We run the stores and repair workshops of several public transport operators, and will tender for a self-driving indoor delivery robot with shelves and a touchscreen.
Skilled staff now lose hours walking parts from store to bench.

1. Carry 100 kg: 40 kg on the lowest level and 20 kg on each of three above. Each level takes one of our crates, 600 x 400 x 170 mm, loaded from the side.
2. Pass 800 mm doorways with at least 80 mm free on each side, and turn on the spot within a 1 m circle.
3. Drive at 1 m/s, use 5 degree ramps and cross 10 mm sills, all fully loaded.
4. After an emergency stop from full speed, halt within 1 m, ramps included. Stay put on a ramp if the power fails. One person must be able to push a stalled robot aside.
5. Work 10 hours on a charge: a third standing, a third driving empty, a third driving full. Recharge unattended within 8 hours.
6. The docks are a separate lot. Each has two level sprung contact bars, centred 102 and 128 mm above the floor, that press with up to 40 N and give 29.2 V at up to 5 A, and an infrared beacon.
7. Find its way without floor markings, and notice people and glass doors.
8. Screen and stop button lie between 0.9 and 1.45 m above the floor.
9. Indoor use at 10 to 35 °C. Floors are mopped wet, and outer faces are wiped daily.
10. About 60 kg empty, so that staff can lift it onto a trolley.
11. Our fitters change the battery with hand tools, the robot standing on its wheels. Wearing parts are trade items that we can tender for.
12. We need 300 a year. This is a mid-priced product: cost counts, but so do years of service.

---

## What the route asks of the wheels

Counting the pieces gives about 69 kg empty, so 169 kg loaded, with the centre of mass about 600 mm up. Both are estimates.

- A 5° ramp pulls with 169 × 9.81 × sin 5° = 144 N. On two wheels of 86 mm radius that is 6.2 N m each. Rolling resistance, taken as 2 % of the weight, adds 1.4.
- Braking at 1.3 m/s² down that ramp takes 169 × (1.3 + 0.855) × 0.086 / 2 = 15.7 N m a wheel.
- A 10 mm sill meets a 75 mm caster at a slope of 0.93. The front casters carry about 310 N each, so a slow crossing needs 580 N.

## Keeping the driven tyres on the floor

| Choice | Option | Result |
|---|---|---|
| Drive wheels | Fixed between four fixed casters | They hang 12 mm clear at a ramp's foot |
| | Sprung, set to 36 % of the empty weight | 25 kg is only 15 % of 169 kg; at a friction of 0.5 that gives 7 % of the weight, and the ramp asks 8.7 % |
| | **Rockers with front caster and drive wheel** | The tyres' load grows with the payload |
| Rocker pivot | 75 mm ahead of the axle | More grip, but the rear casters lift at 0.7 m/s² down the ramp |
| | **145 mm ahead** | They lift at about 2.2 |
| Scanner | In the front skirt | Sees only forwards |
| | **In a slot between two tiers** | 270° |
| Shelf support | One mast | Every arm needs a root for 27 N m |
| | **Post at front and rear** | One M6 at each arm end carries 49 N |

The body stands on the pivot and the rear casters, whose trailing wheels touch 440 mm behind it. Without the 9 kg of motors, 160 kg × 295/440 rests on the pivot. The rocker passes 100/245 of that to the tyres: 44 kg, and 53 kg with the motors. That is 31 % of the weight. At a friction of 0.5 the robot climbs the ramp with about 0.5 m/s² to spare.

Each rocker swings 5° each way onto rubber buffers. A 10 mm sill takes up to 2.9°, and a ramp's foot 3.4°. At the upper stop 3 mm is left between tyre and lid. Both rockers turn on one cross tube, 28 mm across, which keeps the drive axles in line. At rest, 526 N from caster and tyre, acting 97 mm from its weld, gives 32 MPa there, and 41 MPa where the tube steps down to its 25 mm journal, 70 mm from that force. S355 yields at 355 MPa; fatigue at the weld and the sharp step, with knocks from sills, is still to be worked out.

## Motors and brakes

Bought 6.5 inch hub motors need no gearbox. They give 7 N m rated and 18 N m peak. Ramps at 7.6 N m are slightly above the rating, so the motors' heating limits their length, which has yet to be calculated. The hardest stop stays under the peak. The driver limits speed to 1 m/s, for the sake of stops down a slippery ramp. Spring-applied brakes of 12 N m each hold 24 N m against the ramp's 12.4.

The stop button has the motors brake at 1.3 m/s². After 1.2 s, timers cut the contactor, the driver's enable and the brake current without the controller.

## A clear view through the slot

The slot is 45 mm high for a 41 mm scanner. Four 20 mm posts carry the upper tier. Seen from the scanner, the outermost post edge lies 42.5° off straight back, inside the blind sector of 45° each way. The cable duct stands there too. Ultrasonic sensors are there to notice glass, and a depth camera looks forward.

## Crates between two posts

Shelves are 600 × 560 mm. Bent rims wrap the ends, and their legs stand 420 mm apart, so a 400 mm crate is caught fore and aft after 10 mm. With open sides only friction would hold it sideways, so a 10 mm wing at each side carries a lip as high as the rims. The lips stand 612 mm apart and catch a centred 600 mm crate after 6 mm. Clear height under the arms is 184 mm, and 176 mm over a lip. On the top shelf the leaning head clears a centred crate by about 19 mm.

A centred crate overhangs the arms by 227 mm. Its 20 kg put 74 N there at a lever of 113 mm: 8.4 N m over 840 mm³ gives 10 MPa in the 3 mm plate.

## Energy for a shift

The mean draw is (40 + 61 + 82) / 3 = 61 W, or 610 Wh in 10 hours. The dock's 29.2 V suits eight lithium iron phosphate cells. A 25.6 V, 30 Ah battery gives 691 Wh at nine tenths of its charge. It lies low behind the drive axle and is sealed to IP65. The motor driver, the navigation computer and both circuit boards stand on the upper floor, with the lid between them and the wheels' spray.

## Three hundred a year without tooling

Moulded covers would need large tools for few parts. Laser-cut sheet and sawn tube need only jigs. The base covers weigh 2.3 kg in aluminium and would weigh 7 kg in steel.

| Pieces | Material | Process | What it asks |
|---|---|---|---|
| Frame tubes, spines | Steel S235 | Sawn, drilled, welded | Square ends, a jig |
| Battery tray, feet, gussets, steel brackets | Steel S235 | Laser, folded, welded | Constant thickness |
| Lower posts; pivot tube | S235; S355 | Turned | Round steps |
| Rockers, clamp caps | 6061-T6 | Milled | Rounded inner corners |
| Caster pads; slot posts | 6061-T6 | Sawn; turned | Plain sections |
| Covers, plates, side frames, shelves, arms, head shell | 5052-H32 | Laser, folded | Bend reliefs, pressed-in nuts |
| Charge block; cable duct | Acetal | Milled; turned | |
| Charge strips | Copper, nickel plated | Laser | Flat |
| Head back | ABS | Milled | Flat; lets radio through |
| Status lens | Acrylic | Turned | Round |
| Mat; pads | EPDM; foam | Cut | Flat |
| Two circuit boards | FR4 | Etched, assembled | |

Motors, casters, bushes, buffers, sensors, computers and fasteners are bought.

## Cables that swing and cables that climb

Motor leads leave through the hollow shafts and hang in loops for the rockers' swing. Cables cross the slot in a duct of 40 mm bore, rise between the column's two tubes and enter the head through a 20 mm bushed hole.

## Building upward, servicing from behind

The welded lower frame gets its casters, rockers and motors, then lid and scanner. Four M8 bolts clamp the upper frame through the slot posts. Electrics, spines, deck, shelves and head follow, then the covers.

For the battery, four screws free the rear skirt and four the hatch, and it slides out rearward. The base electrics are reached under the deck.

## Verdict on each need

1. **Load and crates:** 100 kg to be tested; the crates fit. 20 kg on one shelf corner loads the rim hardest and is to be tested too. Shelves are not for leaning on.
2. **Doors and turning:** met, with 90 mm a side and an 847 mm circle.
3. **Speed:** met, 1 m/s. **Ramps:** to be tested. **Sills:** missed at a crawl, since 580 N exceeds the grip of about 260 N. They must be taken forwards at about 0.5 m/s, to be tested.
4. **Stopping:** 0.38 m on the level. Down a ramp with a friction of 0.5, a stop from 1.2 m/s would take an estimated 1.24 m; the limit of 1 m/s brings it to 1.24 / 1.2² = 0.86 m. A wetter ramp may take more than 1 m, and is to be tested. **Power failure:** the brakes hold with a margin of 1.9; the tyres' grip on a wet ramp is to be tested. **Pushing:** missed with a flat battery, since the brakes open only with charge in it. Even then the low rear release button must be held.
5. **Shift and charging:** 11 hours by calculation with a new battery. Once it has lost 12 % of its capacity it falls short of 10, so a larger one or an earlier change must be settled with the buyer. Refilling 27 Ah at 5 A takes 5.4 hours with the robot switched off, but about 7.7 if it goes on drawing its standing 40 W. That leaves 0.3 hours for the current's taper near full charge, so a sleep mode for the dock must be designed. Shift and charging are both to be tested.
6. **Dock:** met for the contacts, with strips at 102 and 128 mm. Homing on the beacon is to be tested.
7. **Finding its way:** to be tested. **People:** missed. The scan plane lies over 200 mm up, there is no contact strip, and this is not a safety-rated scanner. A safety assessment is open. **Glass doors:** not shown; the front sensors' beams must be laid out over the robot's full width, then tested.
8. **Reach:** met. The glass starts at 1.10 m and the button's top is at 1.30 m.
9. **Surroundings:** to be tested. The 12 V converter's temperature must be measured on the first board.
10. **Mass:** missed, about 69 kg.
11. **Service:** met for the battery, with eight screws. A worn tyre or brake means a new hub motor. **Wearing parts:** missed for the charge strips, which are cut to drawing; trade contacts must replace them, or the buyer be asked to tender by drawing.
12. **Cost:** not costed; quotes for 300 a year are needed. **Years of service:** not shown; besides the pivot tube's fatigue, the wear of bushes, brakes and contacts needs endurance tests.

Two more points stay open. The full load's centre may lie at most 100 mm forward on the level (brakes alone, 1.65 m/s²) and 60 mm on ramps, or a hard stop can nod the body onto its buffers. A crate has to be lifted 9 mm over a side lip, with 6 mm left above it; the buyer has to be asked whether that suits daily loading.

## What comes next

None of this is in the model that follows; all of it holds up its release.

1. **People:** fit safety-rated detection front and rear, wired to the stop circuit; the slot may have to grow.
2. **Stopping:** let tests set the speed for wet ramps.
3. **Pushing:** work out a hand release for both brakes that needs no current, and its way past the rockers' swing to hand height.
4. **Shelves:** work out ribs for a leaning person, and what arms and posts then carry.
5. **Nodding:** test hard stops, also on the brakes alone, with badly packed crates. If the body nods, have the motors brake at 0.8 m/s², which with good grip still halts it in 0.63 m from 1 m/s, and heavy parts packed mid-crate, since the brakes alone stay at 1.65 m/s².
6. **Mass:** save 9 kg, and what these changes add; work out aluminium for upper frame and spines first.
7. **Sills:** ask the buyer about wedges where there is no run-up.
8. **Battery and dock:** settle the battery's size or earlier change, design the sleep mode, and find trade contacts for the charge strips or agree on tendering by drawing.
9. **Glass doors:** lay out the front sensors' beams over the robot's full width.

design.py (build123d, millimetres) builds the pieces and their assembly, and ends with product, the parts list, where each made piece names the folder of its shop programs. Part 1 of 3:

FILE: design.py
"""Shelved delivery robot for 100 kg: two braked hub motors on rockers, four casters, a deck and three shelves between two posts."""

from functools import cache
from math import cos, radians, sqrt, tan

from build123d import *


def both(v):
    return (-v, v)


def grid(xs, ys):
    return [(x, y) for x in xs for y in ys]


def moved(points, dx, dy):
    return [(x + dx, y + dy) for x, y in points]


def lengthwise(points, x, y):
    """Places on a part that lies at x, y with its length along y."""
    return [(x - v, y + u) for u, v in points]


# ---- Sheet and fasteners
COVER_T, PLATE_T = 1.5, 3
COVER_BEND, STEEL_BEND, ALLOY_BEND = 2, 3, 4  # inside radii: covers, 3 mm steel, 3 mm aluminium
GAP = 0.5  # between cut or folded pieces, before their powder coat
EDGE_BREAK = 0.3  # on the cut edges that a hand meets
CLEAR = {3: 3.4, 4: 4.5, 5: 5.5, 6: 6.6, 8: 9}  # clearance holes
CLINCH = {3: (4.2, 6.3, 1.5), 4: (5.4, 7.9, 2), 5: (6.4, 8.7, 2), 6: (8.7, 11, 4)}  # self-clinching nuts: hole, body, height
RIVET_NUT = {6: (9, 13, 15.5, 6.5), 8: (11, 16, 18, 8)}  # blind rivet nuts: hole, head, length, thread
RIVET_HEAD = 1.5
STANDOFF_D, STANDOFF_H = 4.2, 12
GROMMET_HOLE, VENT_D = 20, 4

# ---- Base, outside
BASE_W, BASE_R = 545, 30
BASE_L = 680
SKIRT_Z, LID_TOP, SLOT_H, SEAM_Z, TOP_Z = 75, 190, 45, 365, 400
LID_T, LID_EDGE_R = 2, 1.5
LID_Z, FLOOR_Z, TOP_PLATE_Z = LID_TOP - LID_T, LID_TOP + SLOT_H, TOP_Z - PLATE_T
FLOOR_TOP = FLOOR_Z + PLATE_T
SEAM, EDGE_R = 1.5, 2
BAND_Z = SEAM_Z + SEAM
SIDE, END = BASE_W / 2, BASE_L / 2
COVER_SCREW_Y = (-240, -20, 20, 240)
SKIRT_SCREW_Z, UPPER_SCREW_Z, BAND_SCREW_Z = 135, 300, 381
SENSOR_Z, SONAR_X, PROXIMITY_X, CAMERA_Z = 306, 171, 203, 338
SONAR_D, SONAR_FACE, PROXIMITY_D, PROXIMITY_FACE, CAMERA_D = 20, 26, 12, 18, 20
LIDAR_W, LIDAR_H, LIDAR_Y = 70, 41, -291
LIDAR_SCREW_X, LIDAR_SCREW_Y = 27, 21
LIDAR_HOLES = grid(both(LIDAR_SCREW_X), both(LIDAR_SCREW_Y))
LIDAR_LEAD_Y = -215
REAR_SONAR_X = (-225, 0, 225)  # they watch the way back to the dock

# ---- Casters: a 75 mm plate caster as sold
CASTER_D = 75  # wheel diameter
CASTER_W = 25  # tread width
CASTER_H = 100  # total height, floor to plate top
CASTER_PL = 77  # plate length
CASTER_PW = 67  # plate width
CASTER_PT = 2.5  # plate thickness
CASTER_HX = 61.5  # bolt holes apart, along the plate's length
CASTER_HY = 51.5  # bolt holes apart, along its width
CASTER_HOLE = 8.2  # bolt hole
CASTER_OFF = 25  # axle behind the swivel axis
CASTER_HUB = 32  # hub length, between the fork's legs
CASTER_AXLE = 8  # axle bolt
CASTER_T = 2.5  # fork sheet thickness
CASTER_RACE = 50  # diameter of the swivel bearing
CASTER_RH = 9  # height of the swivel bearing
CASTER_X = 196
CASTER_Y = 270
CASTER_BOLTS = grid(both(CASTER_HY / 2), both(CASTER_HX / 2))
CASTER_TURN = (35, 0, 0, 0)  # front left, rear left, front right, rear right
CASTERS = grid(both(CASTER_X), both(CASTER_Y))
CASTER_HOLES = [(x + u, y + v) for x, y in CASTERS for u, v in CASTER_BOLTS]

# ---- Lower frame
LOWER_TUBE, LOWER_RAIL_H, LOWER_WALL, CROSS_X = 25, 40, 1.5, 267
BEAM_Z = LID_Z - LOWER_TUBE  # the beams' underside and the rails' top
RAIL_Z = BEAM_Z - LOWER_RAIL_H / 2
FRAME_END = END - 2 * COVER_T  # the bumper tube and the rails' rear ends back the skirts here
BUMPER_D, BUMPER_X, BUMPER_Z, SCREW_ACCESS = 20, 240, 126, 10
RAIL_FRONT = BUMPER_D - FRAME_END
SEAT_W, SEAT_L, SEAT_EAR, WELD_PLAY = 90, 84, 12, 0.2  # bracket of a rear caster
SIDE_RAIL_L, SIDE_RAIL_H, SIDE_RAIL_FOOT, RAIL_SCREW_X, WHEEL_BAY = 2 * CASTER_Y + 20, 38, 27, 254, (30, 180)
SIDE_RAIL_Z, RAIL_SCREWS = BEAM_Z - RIVET_HEAD, grid(both(RAIL_SCREW_X), both(CASTER_Y))
POST_D, POST_X, POST_Y, POST_THREAD = 20, 125, 140, 16
POSTS = grid(both(POST_X), both(POST_Y))
PILOT_D, PILOT_L, PILOT_PLAY, PILOT_HOLE, PEG_D, PEG_L = 14, 3, 0.1, 14.4, 10, 2
DUCT_D, DUCT_SPIGOT, DUCT_BORE = 50, 46, 40

# ---- Drive and rockers
# Each rocker has a front caster at its nose and a drive wheel behind its pivot. The body stands on pivot and rear casters,
# so the pivot lies well ahead: with the rated load the rear casters stay down to 3 m/s2, and to 2.2 going down 5 degrees.
# In the hardest stop the load's centre may lie 130 forward on the level, and 60 on a ramp. The tyres carry 31 % of the weight loaded and 36 % empty.
TYRE_D, TYRE_W, RIM_D, TRACK = 172, 50, 130, 460
AXLE_Z = TYRE_D / 2
SHAFT_D, SHAFT_FLATS, SHAFT_END = 16, 14, 91
BEARING_BORE, BEARING_D, BEARING_W, BEARING_AT = 17, 35, 10, 12  # 6003
STATOR_D, STATOR_W, SLOTS, MAGNETS = 105, 28, 27, 30
SLOT_MOUTH, MOUTH_DEPTH = 2, 4  # between the tips of the stator's teeth
BRAKE_D, BRAKE_BACK, BRAKE_POLE, BRAKE_FRONT = 103, -54, -39, -28  # along the axle, from the tyre's middle
ROCK, PIVOT_Y, CARRIER_X, CARRIER_W = 5, -145, 158, 34  # degrees each way; a 5 degree ramp takes 3.4
BUSH_BORE, BUSH_D, BUSH_L, BUSH_FLANGE, BUSH_T = 25, 28, 16.5, 35, 1.5
SHIM_T, CLIP_T, CLIP_GROOVE, CLIP_SLOT = 1, 1.2, 23.9, 1.3  # DIN 988, DIN 471
PIVOT_D, PIVOT_BORE, JOURNAL_PLAY, END_PLAY = 28, 20, 0.05, 0.1
PIVOT_SHOULDER = CARRIER_X - CARRIER_W / 2 - BUSH_T - END_PLAY
SHIM_X = CARRIER_X + CARRIER_W / 2 + BUSH_T + END_PLAY
PIVOT_END = SHIM_X + 5
PAD_L, PAD_H, PAD_OUT, PAD_SCREW_Y = 80, 15, 36, 21  # pad of a front caster
PAD_IN = CARRIER_X - CARRIER_W / 2 - CASTER_X
PAD_SCREWS = grid([CARRIER_X - CASTER_X], both(PAD_SCREW_Y))
BUFFER_D, BUFFER_H, BUFFER_STUD, STOP_BEAM_Y = 25, 15, 12, 40
STOP_BEAM_X = CARRIER_X + CARRIER_W / 2
CAP_L, CAP_W, CAP_T, CAP_R, CAP_SCREW_Y, CAP_GAP = 50, 28, 12, 4, 17, 1
SHAFT_SLOT, SLOT_R, CARRIER_THREAD = SHAFT_D + 0.1, 4.1, 16
# The rocker's outline: behind its pivot, and above it
NOSE_AT, NOSE_L, NOSE_LOW, NOSE_TOP = -CASTER_Y - PIVOT_Y, 64, CASTER_H + PAD_H - RAIL_Z, -6.5
TAIL_AT, TAIL_L, TAIL_TOP, TAIL_LOW, RIDGE = STOP_BEAM_Y - PIVOT_Y, 30, -12, -27, 22
AXLE_AT, AXLE_UP = -PIVOT_Y, AXLE_Z - RAIL_Z
KEEL, KEEL_L, KEEL_START = AXLE_UP - SHAFT_FLATS / 2 + CAP_GAP, CAP_L + 6, AXLE_AT - 65
CARRIER_WINDOWS = (((-52, -11), (-32, -8), 20), ((34, -6), (64, -9), 24), ((104, -19), (138, -24), 24))  # ends and width

# ---- Battery and dock contacts
BATTERY_W, BATTERY_L, BATTERY_H, BATTERY_FRONT, BATTERY_PLAY = 180, 240, 100, 30, 2
BATTERY_Z, BATTERY_REAR = BEAM_Z - BATTERY_PLAY - BATTERY_H, BATTERY_FRONT + BATTERY_L
BATTERY_PLUG_X, BATTERY_PLUG_Z, DATA_PLUG_Z = 62, 135, 150
TRAY_T, TRAY_END, TRAY_STOP, TRAY_WINDOW, TRAY_SIDE_WINDOW = 1.5, 300, (120, 30), (130, 200), (200, 30)
PAD, PAD_T, PAD_Z, PAD_SQUEEZE = (150, 16), 5, BATTERY_Z + 17, 1.5
PAD_Y = BATTERY_REAR + PAD_T - PAD_SQUEEZE
TAB_X, TAB_Z, TAB_H = 121, 98, 36
HATCH_SCREWS = grid(both(110), (TAB_Z - 9, TAB_Z + 9))
BLOCK_W, BLOCK_H, BLOCK_T, BLOCK_R, BLOCK_Z, BLOCK_Y = 160, 56, 23, 5, 115, 318
BLOCK_HOLES, BLOCK_BORE, BLOCK_SINK = grid(both(70), both(16)), 8, 8
STRIP_L, STRIP_W, STRIP_T, STRIP_PITCH, STRIP_SINK, STRIP_PLAY, STUD_X = 120, 14, 3, 26, 1.5, 0.4, 40

# ---- Upper tier
UPPER_TUBE, UPPER_WALL, UPPER_RAIL_L, UPPER_CROSS_Y = 30, 2, 666, 200
UPPER_CROSS_L, BOLT_ACCESS, FLOOR_SCREW_Y = 2 * POST_X - UPPER_TUBE, 17, 230
WASHER_BORE, WASHER_D, WASHER_T = 8.4, 16, 1.6  # ISO 7089 M8: under a tier bolt's head it spans the floor's pilot hole
FLOOR_SCREWS = grid(both(POST_X), both(FLOOR_SCREW_Y))
FRAME_T, FRAME_L, FRAME_FOOT, FRAME_LIP, FRAME_LEDGE = 2, 560, 27, 52, 22
FRAME_X = SIDE - COVER_T
FRAME_SCREWS = grid(both(254), (-240, 0, 240))
BAY_OPENING, BAY_OPENING_X, MID_OPENING = (168, 420), 162, (70, 360)  # service openings under the deck

# ---- Electrics, all in the upper tier
BAY_X = 192  # middle of the bays beside the upper rails
DRIVER_Y, DRIVER_HOLES = -35, grid(both(69), both(35))
CONTACTOR_Y, CONTACTOR_HOLES = 75, [(-27, 0), (27, 0)]
FUSE_Y, FUSE_HOLES = 125, [(-36, 0), (36, 0)]
RESISTOR_Y, RESISTOR_HOLES = 185, [(-20, -11), (20, 11)]
GEAR_SCREWS = lengthwise(DRIVER_HOLES, BAY_X, DRIVER_Y) + moved(CONTACTOR_HOLES, BAY_X, CONTACTOR_Y) + moved(FUSE_HOLES, BAY_X, FUSE_Y)
RESISTOR_SCREWS = moved(RESISTOR_HOLES, BAY_X, RESISTOR_Y)
BOARD_T, BOARD_R = 1.6, 3
POWER_BOARD, POWER_Y, POWER_HOLES = (200, 96), 20, grid((-94, 0, 94), both(42))
POWER_PLUGS = {
    "battery": (88, 0), "buttons": (74, 36), "socket": (48, 38), "dock": (22, 38), "brakes": (-16, 39), "drive": (-52, 39),
    "computer": (36, -39), "head": (18, -39), "harness": (-66, -39), "stop": (-90, 0)}
CONTROL_BOARD, CONTROL_Y, CONTROL_HOLES = (120, 70), 110, grid(both(55), both(30))
CONTROL_PLUGS = {
    "fan": (-42, 27), "left": (-31, 27), "harness": (-4, 27), "rear": (20, 27),
    "battery": (-40, -27), "right": (-25, -27), "lamp": (-2, -27), "computer": (18, -27), "can": (36, -27)}
STANDOFFS = lengthwise(POWER_HOLES, -BAY_X, POWER_Y) + lengthwise(CONTROL_HOLES, 0, CONTROL_Y)
COMPUTER_Y, COMPUTER_HOLES = -110, grid(both(83), both(45))
SPEAKERS, SPEAKER_HOLES = grid(both(198), [-170]), grid(both(31.5), both(31.5))
INLETS = grid(both(198), [-270])
FAN_X, FAN_Z, FAN_T, FAN_VENT_D, FAN_HOLES = -172, 305, 15, 5, grid(both(25), both(25))
PANEL_X, PANEL_Z, PANEL, PANEL_WINDOW, PANEL_HOLES = 138, 316, (136, 72), (104, 54), grid(both(61), both(22))
PANEL_SINK, PANEL_POST_D = 12, 7.1  # it stands back on clinched standoffs, so that the dock meets nothing but the strips
PANEL_PARTS = {"power": (38, 12, 19), "release": (10, 12, 19), "breaker": (-32, 12, 12), "socket": (24, -13, 16), "usb": (-8, -13, 20)}  # across, up, thread

# ---- Column and rear post
COLUMN_W, COLUMN_R, COLUMN_TOP = 190, 15, 1085
COLUMN_D = 58
BACK_Y = COLUMN_D - END  # the back cover's outer face
BACK_Z, LIP_W, LIP_TOP, LIP_SCREWS = 356, 25, 1040, grid(both(80), (510, 735, 960))
LENS_D, LENS_Z = 55, 927
LENS_SPIGOT, LENS_BACK, LENS_RISE, LAMP_D, LAMP_T = 48, 6, 1.5, 40, 4
CLAMP_Z = (460, 800)  # cable clamps in the column
SIDE_SCREW_Z = 1064
SPINE_X, SPINE_W, SPINE_D, SPINE_WALL = 50, 30, 40, 1.5
SPINE_BACK = BACK_Y - COVER_T - RIVET_HEAD
SPINE_Y = SPINE_BACK - SPINE_D / 2
FOOT_T, FOOT_D, FOOT_Y, FOOT_PITCH = 5, 94, -286, 33
FOOT_Z = FLOOR_TOP + UPPER_TUBE + RIVET_HEAD
FOOT_HOLES = grid(both(POST_X), (-FOOT_PITCH, 0, FOOT_PITCH))
FOOT_BOLT_Y = [end * (FOOT_Y + k * FOOT_PITCH) for end in both(1) for k in (-1, 0, 1)]
SPINE_Z = FOOT_Z + FOOT_T
SPINE_L = COLUMN_TOP - PLATE_T - SPINE_Z
GUSSET_L, GUSSET_H = 40, 70
BRACKET_D, BRACKET_H, BRACKET_Y, HEAD_HOLES = 37, 40, SPINE_Y - 0.5, grid(both(77), both(9.5))
CAMERA_BACK, CAMERA_SCREW_X, CAMERA_FOOT_HOLES = -304, 17, grid(both(15), [-280])

# ---- Deck and shelves
SHELF_W, SHELF_R, SHELF_PITCH, RIM_H, RIM_LEG = 600, 30, 224, 12, 70
SHELF_D, SHELF_T, DECK_T, MAT_T, RIM_T = 560, 3, 2, 1.5, 4
WING_W, WING_L, WING_R = 620, 320, 8  # a wing at each side carries a lip, clear of a 600 crate
LEVELS = [TOP_Z + k * SHELF_PITCH for k in range(4)]
TRAY_TOPS = [TOP_Z + DECK_T, *[z + SHELF_T for z in LEVELS[1:]]]
DECK_SCREW_Y, DECK_INNER_X, DECK_OUTER_X = 268, 120, 232
DECK_INNER, DECK_OUTER = (grid(both(x), both(DECK_SCREW_Y)) for x in (DECK_INNER_X, DECK_OUTER_X))
SHELF_HOLES = grid(both(SPINE_X), both(250))
ARM_X, ARM_W, ARM_H, ARM_BOLT = 73, 35, 36, 23
ARM_TOPS = [TOP_PLATE_Z, *LEVELS[1:]]

# ---- Head
HEAD_W, HEAD_H, HEAD_TILT, HEAD_Y = 285, 203, 20, -344
HEAD_RADII = (4, 6, 9, 4)  # outside: crown's rear edge, crown's front edge, chin, heel
HEAD_D, HEAD_T, HEAD_LIP, HEAD_BACK_T, HEAD_PLATE = 60, 2, 26, 3, (180, 44)
HEEL_UP = HEAD_D * tan(radians(HEAD_TILT))
HEAD_BACK_UP = (HEEL_UP + HEAD_H) / 2
HEAD_SCREWS, HEAD_HOOKS = (grid((-120, 0, 120), [up]) for up in (HEAD_H - 18, HEEL_UP + 14))
HOOK_D, HOOK_L, HOOK_HEAD, HOOK_HOLE, HOOK_LIFT = 5.5, 3.1, 8.5, 4.2, 9  # DIN 923 shoulder screws, on which the back hangs
GLASS_W, GLASS_H, GLASS_R, GLASS_UP = 262, 170, 7, 105
GLASS_T, GASKET_T, LCD_W, LCD_H, LCD_T = 1.5, 0.5, 229, 149, 6
TABLET_HOLES, SPACER_L = grid(both(68), both(46)), 12
ANTENNAS = grid(both(105), [HEAD_BACK_UP])
STOP_X, STOP_D, STOP_HEAD, STOP_RISE, STOP_TRAVEL = -116, 16, 24, 34, 4
STOP_BEHIND = 31
FACE = Plane.XY.rotated((90 - HEAD_TILT, 0, 0))  # the screen's plane, from the head's lower front corner
CROWN = Plane(FACE.from_local_coords((STOP_X, HEAD_H, -STOP_BEHIND)), (1, 0, 0), FACE.y_dir)  # the stop button's seat

LOW = (Align.CENTER, Align.CENTER, Align.MIN)
HIGH = (Align.CENTER, Align.CENTER, Align.MAX)
UP, DOWN, AHEAD, ASTERN, RIGHT, LEFT = (0, 0, 1), (0, 0, -1), (0, -1, 0), (0, 1, 0), (1, 0, 0), (-1, 0, 0)


def facing(x, y, z, way=UP):
    """The place at x, y, z whose z axis points that way."""
    return Plane((x, y, z), (0, 1, 0) if way[0] else (1, 0, 0), way).location


def folded(points, t, radii):
    """Section of a folded sheet: one face runs through the points with these radii, and the metal lies to its left."""
    p = [Vector(point) for point in points]
    with BuildSketch() as section:
        with BuildLine():
            at = p[0]
            for corner, ahead, radius in zip(p[1:], p[2:], radii if isinstance(radii, (list, tuple)) else [radii] * len(p)):
                before, after = (corner - at).normalized(), (ahead - corner).normalized()
                reach = radius * tan(radians(before.get_angle(after)) / 2)
                flat, at = Line(at, corner - before * reach), corner + after * reach
                TangentArc(flat @ 1, at, tangent=before)
            Line(at, p[-1])
            offset(amount=t, side=Side.LEFT)
        make_face()
    return section.sketch


def deburred(part, t, edge):
    """A folded sheet with the cut edges of its outline and windows broken on both faces; an edge of 0 leaves it as the laser does."""
    with BuildPart() as sheet:
        add(part)
        if edge:
            cut_faces = sheet.faces().filter_by(lambda f: f.area < t * f.outer_wire().length / 2)
            rims = [rim for face in cut_faces for rim in face.edges()]
            chamfer([rim for rim in rims if rims.count(rim) == 1 and not rim.is_closed], edge)
    return sheet.part


def turned(*points):
    """Half section of a round piece: radius and height."""
    with BuildSketch(Plane.XZ) as section:
        Polygon(*points, align=None)
    return section.sketch


def ring(outer, bore, low, high):
    return turned((bore / 2, low), (outer / 2, low), (outer / 2, high), (bore / 2, high))


def tube_section(w, h, wall):
    with BuildSketch() as section:
        RectangleRounded(w, h, 2 * wall)
        RectangleRounded(w - 2 * wall, h - 2 * wall, wall, mode=Mode.SUBTRACT)
    return section.sketch


def holes(*groups):
    """Round holes for a flat outline: each group is a diameter and its places."""
    with BuildSketch() as pattern:
        for d, places in groups:
            with Locations(*places):
                Circle(d / 2)
    return pattern.sketch


def grille(across, d=5, pitch=8):
    """Holes on a square pitch inside a circle."""
    steps = [k * pitch for k in range(-5, 6)]
    return [(x, y) for x, y in grid(steps, steps) if (x * x + y * y) ** 0.5 <= (across - d) / 2]


# ======== Lower frame


@cache
def make_lower_rail():
    with BuildPart() as rail:
        extrude(Plane.XZ.offset(-RAIL_FRONT) * tube_section(LOWER_TUBE, LOWER_RAIL_H, LOWER_WALL), RAIL_FRONT - FRAME_END)
        extrude(Plane.YZ * holes((PIVOT_D + WELD_PLAY, [(PIVOT_Y, 0)])), LOWER_TUBE, both=True, mode=Mode.SUBTRACT)
        extrude(holes((PEG_D, grid([0], both(POST_Y)))), LOWER_RAIL_H, mode=Mode.SUBTRACT)
    return rail.part


def cross_tube(x, deep=LOWER_TUBE, high=LOWER_TUBE):
    with BuildPart() as tube:
        extrude(Plane.YZ * tube_section(deep, high, LOWER_WALL), x, both=True)
    return tube.part


@cache
def make_caster_beam():
    """The front one stops the rockers' noses, and the rear one stands on the casters' brackets."""
    with BuildPart() as beam:
        add(cross_tube(CROSS_X))
        extrude(holes((RIVET_NUT[6][0], grid(both(RAIL_SCREW_X), [0]))), -LOWER_TUBE, mode=Mode.SUBTRACT)
        with Locations(*grid(both(LIDAR_SCREW_X), [0])):  # the way to the scanner's rear screws
            Hole(SCREW_ACCESS / 2)
    return beam.part


@cache
def make_stop_beam():
    """Stops the rockers' tails with 3 left between tyre and lid, and keeps the battery down."""
    return cross_tube(STOP_BEAM_X)


@cache
def make_bumper_tube():
    return cross_tube(BUMPER_X, BUMPER_D, LOWER_RAIL_H)


@cache
def make_caster_bracket():
    """Its legs are notched for the rear beam; z = 0 is the caster's seat."""
    x, y, seat, ear = SEAT_W / 2, SEAT_L / 2, BEAM_Z - CASTER_H, LOWER_TUBE / 2 + 9
    top = seat + SEAT_EAR
    with BuildPart() as bracket:
        extrude(Plane.XZ * folded([(-x, top), (-x, 0), (x, 0), (x, top)], PLATE_T, STEEL_BEND + PLATE_T), y, both=True)
        with BuildSketch(Plane.YZ):
            Polygon((-y, 0), (y, 0), (y, 20), (ear, top), (-ear, top), (-y, 20), align=None)
            with Locations((0, seat + SEAT_EAR)):
                RectangleRounded(LOWER_TUBE + 2 * WELD_PLAY, 2 * SEAT_EAR, 2, mode=Mode.SUBTRACT)
        extrude(amount=SEAT_W, both=True, mode=Mode.INTERSECT)
        extrude(holes((CLEAR[8], CASTER_BOLTS)), PLATE_T, mode=Mode.SUBTRACT)
    return bracket.part


@cache
def make_side_rail(edge=EDGE_BREAK):
    """Angle that takes the skirts' screws, and comes off to let a rocker out; the origin is on its upper outer edge."""
    with BuildPart() as rail:
        extrude(Plane.XZ * folded([(0, -SIDE_RAIL_H), (0, 0), (-SIDE_RAIL_FOOT, 0)], FRAME_T, 2 * FRAME_T), SIDE_RAIL_L / 2, both=True)
        with BuildSketch():
            with Locations((-SIDE_RAIL_FOOT, 0)):  # room for the tyre
                RectangleRounded(*WHEEL_BAY, 6)
            add(holes((CLEAR[6], grid([RAIL_SCREW_X - FRAME_X], both(CASTER_Y)))))
        extrude(amount=-FRAME_T, mode=Mode.SUBTRACT)
        extrude(Plane.YZ * holes((CLINCH[4][0], grid(COVER_SCREW_Y, [SKIRT_SCREW_Z - SIDE_RAIL_Z]))), -FRAME_T, mode=Mode.SUBTRACT)
    return deburred(rail.part, FRAME_T, edge)


@cache
def make_lower_post():
    """Its peg stands in the rail, and its pilot locates lid and slot post; z = 0 is the rail's top."""
    top = LOWER_TUBE + LID_T + PILOT_L
    with BuildPart() as post:
        with Locations((0, 0, -PEG_L)):
            Cylinder((PEG_D - PILOT_PLAY) / 2, PEG_L, align=LOW)
        Cylinder(POST_D / 2, LOWER_TUBE, align=LOW)
        Cylinder((PILOT_D - PILOT_PLAY) / 2, top, align=LOW)
        rims = post.edges().filter_by(GeomType.CIRCLE).sort_by(Axis.Z)
        chamfer([rims[0], rims[-1]], 0.5)
        with Locations((0, 0, top)):
            add(tapped_hole(8, POST_THREAD), mode=Mode.SUBTRACT)
    return post.part


def tapped_hole(d, depth):
    """A blind thread under z = 0, with the tap drill's run-on and point."""
    core, run = {6: 5, 8: 6.8}[d] / 2, depth + 5
    with BuildPart() as hole:
        revolve(turned((0, 0), (0, -run - core * tan(radians(31))), (core, -run), (core, -depth), (d / 2, -depth), (d / 2, 0)))
    return hole.part


@cache
def make_slot_post():
    """Stands on the lower post's pilot, and its own locates the upper floor."""
    with BuildPart() as post:
        Cylinder(POST_D / 2, SLOT_H, align=LOW)
        Cylinder((PILOT_D - PILOT_PLAY) / 2, SLOT_H + PLATE_T - GAP, align=LOW)
        Cylinder(PILOT_D / 2, PILOT_L + 1, align=LOW, mode=Mode.SUBTRACT)
        rims = post.edges().filter_by(GeomType.CIRCLE).group_by(Axis.Z)
        chamfer(rims[0] + rims[-1], 0.5)
        Hole(CLEAR[8] / 2)
    return post.part


@cache
def make_lid():
    """Floor of the scanner slot."""
    with BuildPart() as lid:
        with BuildSketch():
            RectangleRounded(BASE_W, BASE_L, BASE_R)
        extrude(amount=LID_T)
        fillet(lid.edges().group_by(Axis.Z)[-1], LID_EDGE_R)
        with BuildSketch():
            add(holes((PILOT_HOLE, POSTS), (CLEAR[3], moved(LIDAR_HOLES, 0, LIDAR_Y)), (GROMMET_HOLE, [(0, LIDAR_LEAD_Y)]), (DUCT_SPIGOT + GAP, [(0, 0)])))
        extrude(amount=LID_T, mode=Mode.SUBTRACT)
    return lid.part


@cache
def make_cable_duct():
    with BuildPart() as duct:
        revolve(ring(DUCT_SPIGOT, DUCT_BORE, -PLATE_T, SLOT_H + PLATE_T))
        chamfer(duct.edges().filter_by(GeomType.CIRCLE), 0.5)
        revolve(ring(DUCT_D, DUCT_BORE, 0, SLOT_H))
    return duct.part


@cache
def make_battery_tray(edge=EDGE_BREAK):
    """Hangs under the rails, and the battery slides in from the rear; z = 0 is the battery's seat."""
    wall, flange, outer = BATTERY_W / 2 + BATTERY_PLAY, POST_X + LOWER_TUBE / 4, 2 * TRAY_T
    top, start, tab_y = BEAM_Z - LOWER_RAIL_H - TRAY_T - BATTERY_Z, BATTERY_FRONT + 3 * TRAY_T, BLOCK_Y - PLATE_T
    x = wall + TRAY_T
    with BuildPart() as tray:
        hat = [(-flange, top), (-x, top), (-x, -TRAY_T), (x, -TRAY_T), (x, top), (flange, top)]
        extrude(Plane.XZ.offset(-start) * folded(hat, TRAY_T, [TRAY_T, outer, outer, TRAY_T]), start - TRAY_END)
        stop = [(BATTERY_FRONT - TRAY_T, TRAY_STOP[1]), (BATTERY_FRONT - TRAY_T, -TRAY_T), (start, -TRAY_T)]
        extrude(Plane.YZ * folded(stop, TRAY_T, outer), TRAY_STOP[0] / 2, both=True)
        for tab in ([(TAB_X, tab_y), (wall, tab_y), (wall, TRAY_END)], [(-wall, TRAY_END), (-wall, tab_y), (-TAB_X, tab_y)]):
            extrude(Pos(0, 0, TAB_Z - BATTERY_Z) * folded(tab, TRAY_T, outer), TAB_H / 2, both=True)
        extrude(Plane.XZ.offset(-tab_y) * holes((CLINCH[5][0], moved(HATCH_SCREWS, 0, -BATTERY_Z))), TRAY_T, mode=Mode.SUBTRACT)
        middle = BATTERY_FRONT + BATTERY_L / 2 + 10
        with BuildSketch(), Locations((0, middle)):
            RectangleRounded(*TRAY_WINDOW, 20)
        extrude(amount=-TRAY_T, mode=Mode.SUBTRACT)
        with BuildSketch(Plane.YZ), Locations((middle, top / 2)):
            SlotOverall(*TRAY_SIDE_WINDOW)
        extrude(amount=x, both=True, mode=Mode.SUBTRACT)
    return deburred(tray.part, TRAY_T, edge)


@cache
def make_battery_hatch():
    """Carries the charge block, and its lip presses the battery home; the origin is the middle of the block's seat."""
    lip, low = PAD_Y - BLOCK_Y, BATTERY_Z + 1 - BLOCK_Z
    with BuildPart() as hatch:
        hook = [(lip, PAD_Z + PAD[1] / 2 + 1 - BLOCK_Z), (lip, low), (0, low), (0, BLOCK_H / 2 + 4)]
        extrude(Plane.YZ * folded(hook, PLATE_T, ALLOY_BEND + PLATE_T), BLOCK_W / 2 + 4, both=True)
        with BuildSketch(Plane.XZ), Locations((0, TAB_Z - BLOCK_Z)):  # ears
            RectangleRounded(2 * TAB_X, TAB_H, 5)
        extrude(amount=PLATE_T)
        with BuildSketch(Plane.XZ):
            RectangleRounded(2 * STUD_X + 24, STRIP_PITCH + 18, 6)
            add(holes((CLINCH[4][0], BLOCK_HOLES), (CLEAR[5], moved(HATCH_SCREWS, 0, -BLOCK_Z))))
        extrude(amount=PLATE_T, mode=Mode.SUBTRACT)
    return hatch.part


@cache
def make_battery_pad():
    with BuildPart() as pad:
        with BuildSketch():
            RectangleRounded(*PAD, 3)
        extrude(amount=PAD_T)
    return pad.part


@cache
def make_charge_block():
    """Insulates the two dock strips; z = 0 lies on the battery hatch."""
    with BuildPart() as block:
        with BuildSketch():
            RectangleRounded(BLOCK_W, BLOCK_H, BLOCK_R)
        extrude(amount=BLOCK_T)
        with BuildSketch(Plane.XY.offset(BLOCK_T)):
            with Locations(*grid([0], both(STRIP_PITCH / 2))):
                SlotOverall(STRIP_L + STRIP_PLAY, STRIP_W + STRIP_PLAY)
        extrude(amount=-STRIP_SINK, mode=Mode.SUBTRACT)
        with Locations(*grid(both(STUD_X), both(STRIP_PITCH / 2))):
            Hole(CLEAR[4] / 2)
        with Locations(*[(x, y, BLOCK_T) for x, y in BLOCK_HOLES]):
            CounterBoreHole(CLEAR[4] / 2, BLOCK_BORE / 2, BLOCK_SINK)
    return block.part


@cache
def make_charge_strip():
    with BuildPart() as strip:
        with BuildSketch():
            SlotOverall(STRIP_L, STRIP_W)
            add(holes((4, grid(both(STUD_X), [0]))), mode=Mode.SUBTRACT)
        extrude(amount=STRIP_T)
    return strip.part


# ======== Rockers


@cache
def make_pivot_tube():
    """Axle of both rockers, with a journal and a circlip's groove at each end."""
    with BuildPart() as tube:
        revolve(ring(BUSH_BORE - JOURNAL_PLAY, PIVOT_BORE, 0, PIVOT_END))
        chamfer(tube.edges().group_by(Axis.Z)[-1].sort_by(SortBy.RADIUS)[-1], 0.5)
        revolve(ring(PIVOT_D, PIVOT_BORE, 0, PIVOT_SHOULDER))
        revolve(ring(PIVOT_D, CLIP_GROOVE, SHIM_X + SHIM_T, SHIM_X + SHIM_T + CLIP_SLOT), mode=Mode.SUBTRACT)
        mirror(about=Plane.XY)
    return tube.part


def carrier_outline():
    nose, tail, keel = ([at + side for side in both(length / 2)] for at, length in ((NOSE_AT, NOSE_L), (TAIL_AT, TAIL_L), (AXLE_AT, KEEL_L)))
    corners = {  # and their radii
        (nose[0], NOSE_LOW): 2, (KEEL_START, NOSE_LOW): 20, (keel[0], KEEL): 4, (keel[1], KEEL): 4, (tail[1], TAIL_LOW): 10,
        (tail[1], TAIL_TOP): 2, (tail[0], TAIL_TOP): 10, (0, RIDGE): 20, (nose[1], NOSE_TOP): 10, (nose[0], NOSE_TOP): 2}
    with BuildSketch() as outline:
        Polygon(*corners, align=None)
        for corner, radius in corners.items():
            fillet(outline.vertices().sort_by_distance((*corner, 0))[0], radius)
    return outline.sketch


def carrier_window(a, b, width):
    with BuildSketch() as window:
        SlotCenterPoint((Vector(a) + Vector(b)) / 2, b, width)
    return window.sketch


@cache
def make_wheel_carrier():
    """The rocker, alike on both sides; z is its pivot. It grips the hub motor's shaft by the flats, and the cap stays clear of its keel."""
    with BuildPart() as carrier:
        extrude(carrier_outline(), CARRIER_W / 2, both=True)
        Hole(BUSH_D / 2)  # H7 for the bushes, which are sold oversize
        chamfer(carrier.edges().filter_by(GeomType.CIRCLE).filter_by(lambda e: e.is_closed), 0.5)
        with BuildSketch():
            add([carrier_window(*window) for window in CARRIER_WINDOWS])
            with Locations((AXLE_AT, AXLE_UP + SHAFT_FLATS / 2)):
                RectangleRounded(SHAFT_SLOT, 2 * SHAFT_D, SLOT_R, align=(Align.CENTER, Align.MAX))
        extrude(amount=CARRIER_W, both=True, mode=Mode.SUBTRACT)
        with Locations(*[facing(AXLE_AT + side, KEEL, 0, AHEAD) for side in both(CAP_SCREW_Y)], facing(TAIL_AT, TAIL_TOP, 0, ASTERN)):
            add(tapped_hole(6, CARRIER_THREAD), mode=Mode.SUBTRACT)
        with BuildSketch(Plane.XZ.offset(-NOSE_TOP)), Locations((NOSE_AT, 0)):  # for the buffer's stud and the pad's screws
            add(holes((6, [(0, 0)]), (CLEAR[8], grid(both(PAD_SCREW_Y), [0]))))
        extrude(amount=NOSE_TOP - NOSE_LOW, mode=Mode.SUBTRACT)
    return carrier.part


@cache
def make_caster_pad():
    """Reaches out from the rocker's nose; the origin is on the caster's seat and axis."""
    with BuildPart() as pad:
        with BuildSketch():
            with Locations(((PAD_IN + PAD_OUT) / 2, 0)):
                Rectangle(PAD_OUT - PAD_IN, PAD_L)
            add(holes((8, CASTER_BOLTS + PAD_SCREWS)), mode=Mode.SUBTRACT)
        extrude(amount=PAD_H)
    return pad.part


@cache
def make_clamp_cap():
    with BuildPart() as cap:
        with BuildSketch():
            RectangleRounded(CAP_W, CAP_L, CAP_R)
        extrude(amount=CAP_T)
        with Locations(*grid([0], both(CAP_SCREW_Y))):
            Hole(CLEAR[6] / 2)
    return cap.part


# ======== Upper tier


@cache
def make_upper_floor():
    """Ceiling of the scanner slot, and tray for all the electrics, above the wheels' spray."""
    inset = COVER_T + GAP
    with BuildPart() as floor:
        with BuildSketch():
            RectangleRounded(BASE_W - 2 * inset, BASE_L - 2 * inset, BASE_R - inset)
            add(holes((PILOT_HOLE, POSTS), (CLINCH[5][0], FLOOR_SCREWS), (CLEAR[4], FRAME_SCREWS), (DUCT_SPIGOT + GAP, [(0, 0)])), mode=Mode.SUBTRACT)
            add(holes((CLINCH[4][0], moved(COMPUTER_HOLES, 0, COMPUTER_Y) + GEAR_SCREWS), (CLINCH[3][0], RESISTOR_SCREWS), (STANDOFF_D, STANDOFFS)), mode=Mode.SUBTRACT)
            with Locations((0, COMPUTER_Y)):  # the computer closes this opening
                RectangleRounded(136, 106, 10, mode=Mode.SUBTRACT)
            with Locations(*SPEAKERS):
                add(holes((CLINCH[3][0], SPEAKER_HOLES), (6, grille(66, 6, 10))), mode=Mode.SUBTRACT)
            with Locations(*INLETS), GridLocations(0, 14, 1, 6):  # cooling air comes in here
                SlotOverall(64, 7, mode=Mode.SUBTRACT)
        extrude(amount=PLATE_T)
    return floor.part


@cache
def make_upper_rail():
    with BuildPart() as rail:
        extrude(Plane.XZ * tube_section(UPPER_TUBE, UPPER_TUBE, UPPER_WALL), UPPER_RAIL_L / 2, both=True)
        extrude(holes((RIVET_NUT[8][0], grid([0], FOOT_BOLT_Y)), (BOLT_ACCESS, grid([0], both(POST_Y) + both(FLOOR_SCREW_Y)))), UPPER_TUBE, mode=Mode.SUBTRACT)
        extrude(holes((CLEAR[8], grid([0], both(POST_Y))), (CLEAR[5], grid([0], both(FLOOR_SCREW_Y)))), -UPPER_TUBE, mode=Mode.SUBTRACT)
    return rail.part


@cache
def make_upper_cross_tube():
    with BuildPart() as tube:
        extrude(Plane.YZ * tube_section(UPPER_TUBE, UPPER_TUBE, UPPER_WALL), UPPER_CROSS_L / 2, both=True)
        Cylinder(VENT_D / 2, UPPER_TUBE, align=LOW, mode=Mode.SUBTRACT)  # vents the tube, which is welded shut
    return tube.part


@cache
def make_side_frame():
    """Channel that carries the deck's edge and the covers' screws; x = 0 is its outer face."""
    high = TOP_PLATE_Z - FLOOR_TOP
    with BuildPart() as frame:
        extrude(Plane.XZ * folded([(-FRAME_FOOT, 0), (0, 0), (0, high), (-FRAME_LIP, high)], FRAME_T, 2 * FRAME_T), FRAME_L / 2, both=True)
        with BuildSketch(Plane.YZ):
            add(holes((CLINCH[4][0], grid(COVER_SCREW_Y, (UPPER_SCREW_Z - FLOOR_TOP, BAND_SCREW_Z - FLOOR_TOP)))))
            with Locations(*grid(both(130), [high / 2])):
                RectangleRounded(180, high - 50, 15)
        extrude(amount=-FRAME_T, mode=Mode.SUBTRACT)
        extrude(holes((CLINCH[4][0], [(x - FRAME_X, y) for x, y in FRAME_SCREWS if x > 0])), FRAME_T, mode=Mode.SUBTRACT)
        with BuildSketch(Plane.XY.offset(high)):
            add(holes((CLINCH[5][0], grid([DECK_OUTER_X - FRAME_X], both(DECK_SCREW_Y)))))
            with Locations((-FRAME_LIP, 0)):  # the lip stands back from the screws of the electrics
                RectangleRounded(2 * (FRAME_LIP - FRAME_LEDGE), BAY_OPENING[1], 10)
        extrude(amount=-FRAME_T, mode=Mode.SUBTRACT)
    return frame.part


@cache
def make_top_plate():
    with BuildPart() as plate:
        with BuildSketch():
            RectangleRounded(BASE_W, BASE_L, BASE_R)
        extrude(amount=PLATE_T)
        fillet(plate.edges().group_by(Axis.Z)[-1], EDGE_R)
        with BuildSketch():
            with Locations(*grid([0], both(END))):  # straight notches, so that the covers of column and post slide off
                RectangleRounded(COLUMN_W + 2 * GAP, 2 * (COLUMN_D + GAP), 1)
            with Locations(*grid(both(BAY_OPENING_X), [0])):
                RectangleRounded(*BAY_OPENING, 20)
            RectangleRounded(*MID_OPENING, 20)
            add(holes((CLEAR[5], SHELF_HOLES + DECK_OUTER), (CLINCH[5][0], DECK_INNER)))
        extrude(amount=PLATE_T, mode=Mode.SUBTRACT)
    return plate.part


@cache
def make_camera_bracket():
    """y = 0 is the camera's seat, z = 0 the spine's foot."""
    eye = CAMERA_Z - SPINE_Z
    with BuildPart() as bracket:
        extrude(Plane.YZ * folded([(0, eye + 15), (0, 0), (34, 0)], PLATE_T, ALLOY_BEND + PLATE_T), 26, both=True)
        extrude(Plane.XZ * holes((CLEAR[3], grid(both(CAMERA_SCREW_X), [eye])), (14, [(0, eye)])), -PLATE_T, mode=Mode.SUBTRACT)
        extrude(holes((CLEAR[4], moved(CAMERA_FOOT_HOLES, 0, -CAMERA_BACK))), PLATE_T, mode=Mode.SUBTRACT)
    return bracket.part


# ======== Covers of the base; each is half of a ring, drawn as the front half


def half_ring(high, screw_z):
    with BuildPart() as half:
        extrude(folded([(-SIDE, -GAP), (-SIDE, -END), (SIDE, -END), (SIDE, -GAP)], COVER_T, BASE_R), high, dir=UP)
        with Locations(*[facing(0, y, screw_z, RIGHT) for y in COVER_SCREW_Y if y < 0]):
            Cylinder(CLEAR[4] / 2, 2 * BASE_W, mode=Mode.SUBTRACT)
    return half.part


OUTSIDE = Plane.XZ.offset(END)  # the outer face of a front half


@cache
def make_front_skirt(edge=EDGE_BREAK):
    return deburred(half_ring(LID_Z - GAP - SKIRT_Z, SKIRT_SCREW_Z - SKIRT_Z), COVER_T, edge)


@cache
def make_rear_skirt(edge=EDGE_BREAK):
    with BuildPart() as skirt:
        add(make_front_skirt(edge=0))
        with BuildSketch(OUTSIDE), Locations((0, BLOCK_Z - SKIRT_Z)):
            RectangleRounded(BLOCK_W + 2, BLOCK_H + 2, 6)
        extrude(amount=-COVER_T, mode=Mode.SUBTRACT)
    return deburred(skirt.part, COVER_T, edge)


@cache
def make_front_cover(edge=EDGE_BREAK):
    with BuildPart() as cover:
        add(half_ring(SEAM_Z - FLOOR_Z, UPPER_SCREW_Z - FLOOR_Z))
        with BuildSketch(OUTSIDE), Locations((0, -FLOOR_Z)):
            add(holes((SONAR_D + GAP, grid(both(SONAR_X), [SENSOR_Z])), (PROXIMITY_D + GAP, grid(both(PROXIMITY_X), [SENSOR_Z])), (CAMERA_D + 1, [(0, CAMERA_Z)])))
        extrude(amount=-COVER_T, mode=Mode.SUBTRACT)
    return deburred(cover.part, COVER_T, edge)


@cache
def make_rear_cover(edge=EDGE_BREAK):
    with BuildPart() as cover:
        add(half_ring(SEAM_Z - FLOOR_Z, UPPER_SCREW_Z - FLOOR_Z))
        with BuildSketch(OUTSIDE), Locations((0, -FLOOR_Z)):
            add(holes((SONAR_D + GAP, grid(REAR_SONAR_X, [SENSOR_Z])), (PROXIMITY_D + GAP, [(0, CAMERA_Z)])))
            with Locations((-FAN_X, FAN_Z)):
                add(holes((CLEAR[4], FAN_HOLES), (FAN_VENT_D, grille(57, FAN_VENT_D, 7))))
            with Locations((-PANEL_X, PANEL_Z)):
                RectangleRounded(*PANEL_WINDOW, 4)
                add(holes((PANEL_POST_D, PANEL_HOLES)))
        extrude(amount=-COVER_T, mode=Mode.SUBTRACT)
        if edge:  # the fan's grille
            chamfer(cover.edges().filter_by(lambda e: e.is_closed and abs(2 * e.radius - FAN_VENT_D) < 0.01), edge)
    return deburred(cover.part, COVER_T, edge)


@cache
def make_service_panel():
    with BuildPart() as panel:
        with BuildSketch():
            RectangleRounded(*PANEL, 5)
            add(holes((CLEAR[4], PANEL_HOLES), *[(d + GAP, [(x, y)]) for x, y, d in PANEL_PARTS.values()]), mode=Mode.SUBTRACT)
        extrude(amount=COVER_T)
    return panel.part


# ======== Column and rear post


def column_outline():
    with BuildSketch() as outline:
        with Locations((0, COLUMN_D / 2 - END)):
            Rectangle(COLUMN_W, COLUMN_D)
        fillet(outline.vertices().group_by(Axis.Y)[0], COLUMN_R)
        fillet(outline.vertices().group_by(Axis.Y)[-1], 1)
    return outline.sketch


@cache
def make_post_cover(edge=EDGE_BREAK):
    """One blank: the post's face runs on into the top band of the base; z = 0 is the band's lower edge."""
    x, lip, band, top = COLUMN_W / 2, BACK_Y - COVER_T, TOP_PLATE_Z - GAP - BAND_Z, COLUMN_TOP - GAP - BAND_Z
    corner, lip_top = COVER_BEND + COVER_T, LIP_TOP - BAND_Z
    with BuildPart() as cover:
        add(half_ring(band, BAND_SCREW_Z - BAND_Z))
        with Locations((0, COVER_T / 2 - END, band)):  # bridge between the two relief slits
            Box(COLUMN_W - 2 * COLUMN_R - 4, COVER_T, SEAM, align=LOW)
        lipped = [(LIP_W - x, lip), (-x, lip), (-x, -END), (x, -END), (x, lip), (x - LIP_W, lip)]
        extrude(Pos(0, 0, band + SEAM) * folded(lipped, COVER_T, [corner, COLUMN_R, COLUMN_R, corner]), lip_top - band - SEAM, dir=UP)
        extrude(Pos(0, 0, lip_top) * folded([(-x, lip), (-x, -END), (x, -END), (x, lip)], COVER_T, COLUMN_R), top - lip_top, dir=UP)
        with Locations((0, lip, lip_top)):  # relief where the lips end
            Box(2 * COLUMN_W, 2 * (corner + 1), 2, align=LOW, mode=Mode.SUBTRACT)
        extrude(Plane.XZ.offset(-lip) * holes((CLINCH[4][0], moved(LIP_SCREWS, 0, -BAND_Z))), COVER_T, mode=Mode.SUBTRACT)
        with Locations(facing(0, BRACKET_Y, SIDE_SCREW_Z - BAND_Z, RIGHT)):
            Cylinder(CLEAR[6] / 2, 2 * COLUMN_W, mode=Mode.SUBTRACT)
    return deburred(cover.part, COVER_T, edge)


@cache
def make_column_cover(edge=EDGE_BREAK):
    with BuildPart() as cover:
        add(make_post_cover(edge=0))
        extrude(OUTSIDE * holes((LENS_SPIGOT + GAP, [(0, LENS_Z - BAND_Z)])), -COVER_T, mode=Mode.SUBTRACT)
    return deburred(cover.part, COVER_T, edge)


@cache
def make_back_cover():
    with BuildPart() as cover:
        with BuildSketch():
            RectangleRounded(COLUMN_W - 2, COLUMN_TOP - GAP - BACK_Z, 2, align=(Align.CENTER, Align.MIN))
            with Locations((0, -BACK_Z)):
                add(holes((CLEAR[4], LIP_SCREWS), (CLEAR[6], grid(both(SPINE_X), [z - ARM_BOLT for z in ARM_TOPS]))), mode=Mode.SUBTRACT)
        extrude(amount=COVER_T)
    return cover.part


@cache
def make_post_cap():
    with BuildPart() as cap:
        with BuildSketch():
            with Locations((0, -BRACKET_Y)):
                add(column_outline())
            add(holes((CLEAR[5], HEAD_HOLES)), mode=Mode.SUBTRACT)
        extrude(amount=HEAD_T)
    return cap.part


@cache
def make_spine_tube():
    with BuildPart() as tube:
        extrude(tube_section(SPINE_W, SPINE_D, SPINE_WALL), SPINE_L)
        extrude(Plane.XZ * holes((RIVET_NUT[6][0], [(0, z - ARM_BOLT - SPINE_Z) for z in ARM_TOPS])), -SPINE_D, mode=Mode.SUBTRACT)
    return tube.part


@cache
def make_spine_foot():
    with BuildPart() as foot:
        with BuildSketch():
            RectangleRounded(2 * POST_X + UPPER_TUBE, FOOT_D, 8)
            add(holes((CLEAR[8], FOOT_HOLES), (4, moved(CAMERA_FOOT_HOLES, 0, -FOOT_Y))), mode=Mode.SUBTRACT)
        extrude(amount=FOOT_T)
    return foot.part


@cache
def make_gusset():
    with BuildPart() as gusset:
        with BuildSketch():
            Polygon((5, 0), (GUSSET_L, 0), (GUSSET_L, 6), (6, GUSSET_H), (0, GUSSET_H), (0, 5), align=None)
        extrude(amount=PLATE_T)
    return gusset.part

@cache
def make_head_bracket():
    """Caps the spine; z = 0 is the seat of the head or the post cap."""
    x = COLUMN_W / 2 - COVER_T
    with BuildPart() as bracket:
        extrude(Plane.XZ * folded([(x, -BRACKET_H), (x, 0), (-x, 0), (-x, -BRACKET_H)], PLATE_T, STEEL_BEND + PLATE_T), BRACKET_D / 2, both=True)
        extrude(holes((CLINCH[5][0], HEAD_HOLES), (GROMMET_HOLE, [(0, 0)])), -PLATE_T, mode=Mode.SUBTRACT)
        with Locations(facing(0, 0, SIDE_SCREW_Z - COLUMN_TOP, RIGHT)):
            Cylinder(CLINCH[6][0] / 2, COLUMN_W, mode=Mode.SUBTRACT)
    return bracket.part


@cache
def make_status_lens():
    """Goes in from the front with its lamp; z = 0 is the shoulder that is glued to the column's face."""
    with BuildPart() as lens:
        Cylinder(LENS_D / 2, LENS_RISE, align=LOW)
        Cylinder(LENS_SPIGOT / 2, LENS_BACK, align=HIGH)
        chamfer(lens.edges().group_by(Axis.Z)[0] + lens.edges().group_by(Axis.Z)[-1], 0.5)
        with Locations((0, 0, -LENS_BACK)):
            Cylinder(LAMP_D / 2 + 0.1, LAMP_T, align=LOW, mode=Mode.SUBTRACT)
    return lens.part


# ======== Deck and shelves


def tray(screws, t):
    with BuildPart() as plate:
        with BuildSketch():
            RectangleRounded(SHELF_W, SHELF_D, SHELF_R)
            RectangleRounded(WING_W, WING_L, WING_R)
            add(holes((CLEAR[5], screws)), mode=Mode.SUBTRACT)
        extrude(amount=t)
    return plate.part


@cache
def make_shelf():
    return tray(SHELF_HOLES, SHELF_T)


@cache
def make_deck():
    return tray(SHELF_HOLES + DECK_INNER + DECK_OUTER, DECK_T)


@cache
def make_shelf_rim(edge=EDGE_BREAK):
    """Stands on the front or rear edge of a shelf and wraps its corners; y = 0 is its outer face."""
    x = SHELF_W / 2
    with BuildPart() as rim:
        extrude(folded([(-x, RIM_LEG), (-x, 0), (x, 0), (x, RIM_LEG)], RIM_T, SHELF_R), RIM_H - SHELF_T, dir=UP)
    return deburred(rim.part, RIM_T, edge)


@cache
def make_shelf_lip(edge=EDGE_BREAK):
    """Stands on a shelf's wing and keeps the crate from sliding out sideways."""
    with BuildPart() as lip:
        Box(RIM_T, WING_L - 2 * WING_R, RIM_H - SHELF_T, align=LOW)
        fillet(lip.edges().filter_by(Axis.X).group_by(Axis.Z)[-1], RIM_T)
    return deburred(lip.part, RIM_T, edge)


@cache
def make_deck_mat():
    inset = RIM_T + 2
    with BuildPart() as mat:
        with BuildSketch():
            RectangleRounded(SHELF_W - 2 * inset, 2 * DECK_SCREW_Y - 14, SHELF_R / 2)
            add(holes((11, SHELF_HOLES)), mode=Mode.SUBTRACT)
        extrude(amount=MAT_T)
    return mat.part


@cache
def make_shelf_arm(edge=EDGE_BREAK):
    """Angle from column to post, with a tab at each end; the origin is on its upper outer edge."""
    outer = ALLOY_BEND + PLATE_T
    with BuildPart() as arm:
        extrude(Plane.XZ * folded([(0, -ARM_H), (0, 0), (-ARM_W, 0)], PLATE_T, outer), -BACK_Y - outer - 3, both=True)
        tabs = [(-ARM_W, BACK_Y), (0, BACK_Y), (0, -BACK_Y), (-ARM_W, -BACK_Y)]
        extrude(Pos(0, 0, -ARM_H) * folded(tabs, PLATE_T, outer), 2 * (ARM_H - ARM_BOLT), dir=UP)
        with Locations(facing(SPINE_X - ARM_X, 0, -ARM_BOLT, ASTERN)):
            Cylinder(CLEAR[6] / 2, BASE_L, mode=Mode.SUBTRACT)
        extrude(holes((CLINCH[5][0], [(x - ARM_X, y) for x, y in SHELF_HOLES if x > 0])), -PLATE_T, mode=Mode.SUBTRACT)
    return deburred(arm.part, PLATE_T, edge)


# ======== Head; the origin is where the screen's plane meets the underside


def from_side(up, behind):
    """y and z of the place so far up the screen's plane and so far behind it."""
    place = FACE.from_local_coords((0, up, -behind))
    return place.Y, place.Z


def head_corners(deep):
    return [from_side(HEAD_H, deep), from_side(HEAD_H, 0), (0, 0), (deep / cos(radians(HEAD_TILT)), 0)]


@cache
def make_head_shell():
    """One strip folded to crown, face and underside, with a lip at each end for the back."""
    section = [from_side(HEAD_H - HEAD_LIP, HEAD_D), *head_corners(HEAD_D), from_side(HEEL_UP + HEAD_LIP, HEAD_D)]
    with BuildPart() as shell:
        extrude(Plane.YZ * folded(section, HEAD_T, HEAD_RADII), HEAD_W / 2 - HEAD_T, both=True)
        with BuildSketch(FACE), Locations((0, GLASS_UP)):
            RectangleRounded(GLASS_W + 1, GLASS_H + 1, GLASS_R + 0.5)
        extrude(amount=-HEAD_T, mode=Mode.SUBTRACT)
        extrude(FACE.offset(-HEAD_D) * holes((CLINCH[4][0], HEAD_SCREWS), (HOOK_HOLE, HEAD_HOOKS)), HEAD_T, mode=Mode.SUBTRACT)
        extrude(Pos(0, BRACKET_Y - HEAD_Y) * holes((CLEAR[5], HEAD_HOLES), (GROMMET_HOLE + 5, [(0, 0)])), HEAD_T, mode=Mode.SUBTRACT)
        extrude(CROWN * holes((STOP_D + GAP, [(0, 0)])), -HEAD_T, mode=Mode.SUBTRACT)
    return shell.part


@cache
def make_head_cheek():
    corners = head_corners(HEAD_D + HEAD_BACK_T)
    with BuildPart() as cheek:
        with BuildSketch() as side:
            Polygon(*corners, align=None)
            for corner, radius in zip(corners, HEAD_RADII):
                fillet(side.vertices().sort_by_distance((*corner, 0))[0], radius)
        extrude(amount=HEAD_T)
    return cheek.part


@cache
def make_head_plate():
    """Spreads the pull of the four screws over the head's floor."""
    with BuildPart() as plate:
        with BuildSketch():
            RectangleRounded(*HEAD_PLATE, 4)
            add(holes((CLEAR[5], HEAD_HOLES), (GROMMET_HOLE + 8, [(0, 0)])), mode=Mode.SUBTRACT)
        extrude(amount=PLATE_T)
    return plate.part


@cache
def make_screen_frame():
    """Lies behind the shell's window, as the ledge for the glass."""
    with BuildPart() as frame:
        with BuildSketch():
            RectangleRounded(GLASS_W + 12, GLASS_H + 10, GLASS_R)
            RectangleRounded(LCD_W + 2, LCD_H + 2, 2, mode=Mode.SUBTRACT)
        extrude(amount=-HEAD_T)
    return frame.part


@cache
def make_head_back():
    """Of plastic, for the antennas; it carries the screen's computer. z = 0 lies on the shell's lips."""
    with BuildPart() as back:
        with BuildSketch():
            with Locations((0, HEAD_BACK_UP)):
                RectangleRounded(HEAD_W - 2 * HEAD_T - 2, HEAD_H - HEEL_UP - 6, 3)
                with Locations(*grid([0], both(30))), GridLocations(10, 0, 11, 1):  # vents
                    SlotOverall(30, 4, rotation=90, mode=Mode.SUBTRACT)
            add(holes((CLEAR[4], HEAD_SCREWS), (CLEAR[3], moved(TABLET_HOLES, 0, HEAD_BACK_UP))), mode=Mode.SUBTRACT)
            with Locations(*moved(HEAD_HOOKS, 0, -HOOK_LIFT)):  # keyholes: no screw has to be driven just above the top shelf
                SlotCenterToCenter(2 * HOOK_LIFT, HOOK_D + GAP, rotation=90, mode=Mode.SUBTRACT)
                RectangleRounded(HOOK_HEAD + 3 * GAP, HOOK_HEAD + GAP, 1, mode=Mode.SUBTRACT)
        extrude(amount=-HEAD_BACK_T)
    return back.part


@cache
def make_screen_gasket():
    """Double-sided foam tape: it bonds the glass, and is not squeezed."""
    with BuildPart() as gasket:
        with BuildSketch():
            RectangleRounded(GLASS_W - 1, GLASS_H - 1, GLASS_R)
            RectangleRounded(LCD_W + 4, LCD_H + 4, 3, mode=Mode.SUBTRACT)
        extrude(amount=GASKET_T)
    return gasket.part


# ======== Boards


def bare_board(size, screws):
    with BuildPart() as board:
        with BuildSketch():
            RectangleRounded(*size, BOARD_R)
            add(holes((3.2, screws)), mode=Mode.SUBTRACT)
        extrude(amount=BOARD_T)
    return board.part


@cache
def make_power_board():
    return bare_board(POWER_BOARD, POWER_HOLES)


@cache
def make_control_board():
    return bare_board(CONTROL_BOARD, CONTROL_HOLES)


# ======== Bought: 6.5 inch servo hub motor with brake; z is the axle, pointing outboard from the tyre's middle


@cache
def make_hub_shaft():
    shoulder = TRACK / 2 - CARRIER_X - CARRIER_W / 2
    with BuildPart() as shaft:
        revolve(ring(SHAFT_D, 9, -SHAFT_END, -shoulder))
        with Locations(*grid(both(SHAFT_FLATS / 2 + 2), [0])):
            Box(4, SHAFT_D, 2 * SHAFT_END, mode=Mode.SUBTRACT)
        revolve(ring(BEARING_BORE, 9, -shoulder, BEARING_AT + BEARING_W))
        revolve(ring(20, 9, -BEARING_AT, BEARING_AT))
    return shaft.part


def stator_slots():
    with BuildSketch() as slots:
        with PolarLocations(42, SLOTS):
            Trapezoid(6.5, 15, 83, rotation=90)
    return slots.sketch


@cache
def make_hub_stator():
    with BuildPart() as stator:
        revolve(ring(STATOR_D, 50, -STATOR_W / 2, STATOR_W / 2))
        revolve(ring(50, 20, -4, 4))
        extrude(stator_slots(), STATOR_W, both=True, mode=Mode.SUBTRACT)
        with PolarLocations(STATOR_D / 2, SLOTS):
            Box(2 * MOUTH_DEPTH, SLOT_MOUTH, STATOR_W, mode=Mode.SUBTRACT)
    return stator.part


@cache
def make_hub_winding():
    with BuildPart() as winding:
        extrude(stator_slots(), STATOR_W / 2, both=True)
        for low in (-STATOR_W / 2 - 5, STATOR_W / 2):
            revolve(ring(100, 68, low, low + 5))
    return winding.part


@cache
def make_hub_magnets():
    with BuildPart() as magnets:
        revolve(ring(RIM_D - 12, STATOR_D + 1.2, -15, 15))
        with PolarLocations(STATOR_D / 2 + 1, MAGNETS):
            Box(4, 1.5, 30, mode=Mode.SUBTRACT)
    return magnets.part


def hub_wall(bore):
    """The outboard or inboard wall of the drum, with its bearing seat."""
    r, seat, top = RIM_D / 2, BEARING_D / 2, BEARING_AT + BEARING_W
    return turned((bore / 2, top + 1), (15, top + 1), (15, top), (seat, top), (seat, BEARING_AT), (22, BEARING_AT), (24, 21), (r, 21), (r, TYRE_W / 2), (26, TYRE_W / 2), (22, 27), (bore / 2, 27))


@cache
def make_hub_drum():
    with BuildPart() as drum:
        revolve(hub_wall(0))
        revolve(ring(RIM_D, RIM_D - 12, -21, 21))
    return drum.part


@cache
def make_hub_cover():
    with BuildPart() as cover:
        revolve(Rot(180, 0, 0) * hub_wall(BEARING_BORE + 0.4))
        with Locations((0, 0, -TYRE_W / 2)), PolarLocations(RIM_D / 2 - 4, 6):  # its screws
            Cylinder(3.5, 2, align=HIGH)
    return cover.part


@cache
def make_hub_inner_ring():
    with BuildPart() as inner:
        revolve(ring(22.8, BEARING_BORE, 0, BEARING_W))
    return inner.part


@cache
def make_hub_outer_ring():
    with BuildPart() as outer:
        revolve(ring(BEARING_D, 22.9, 0, BEARING_W))
    return outer.part
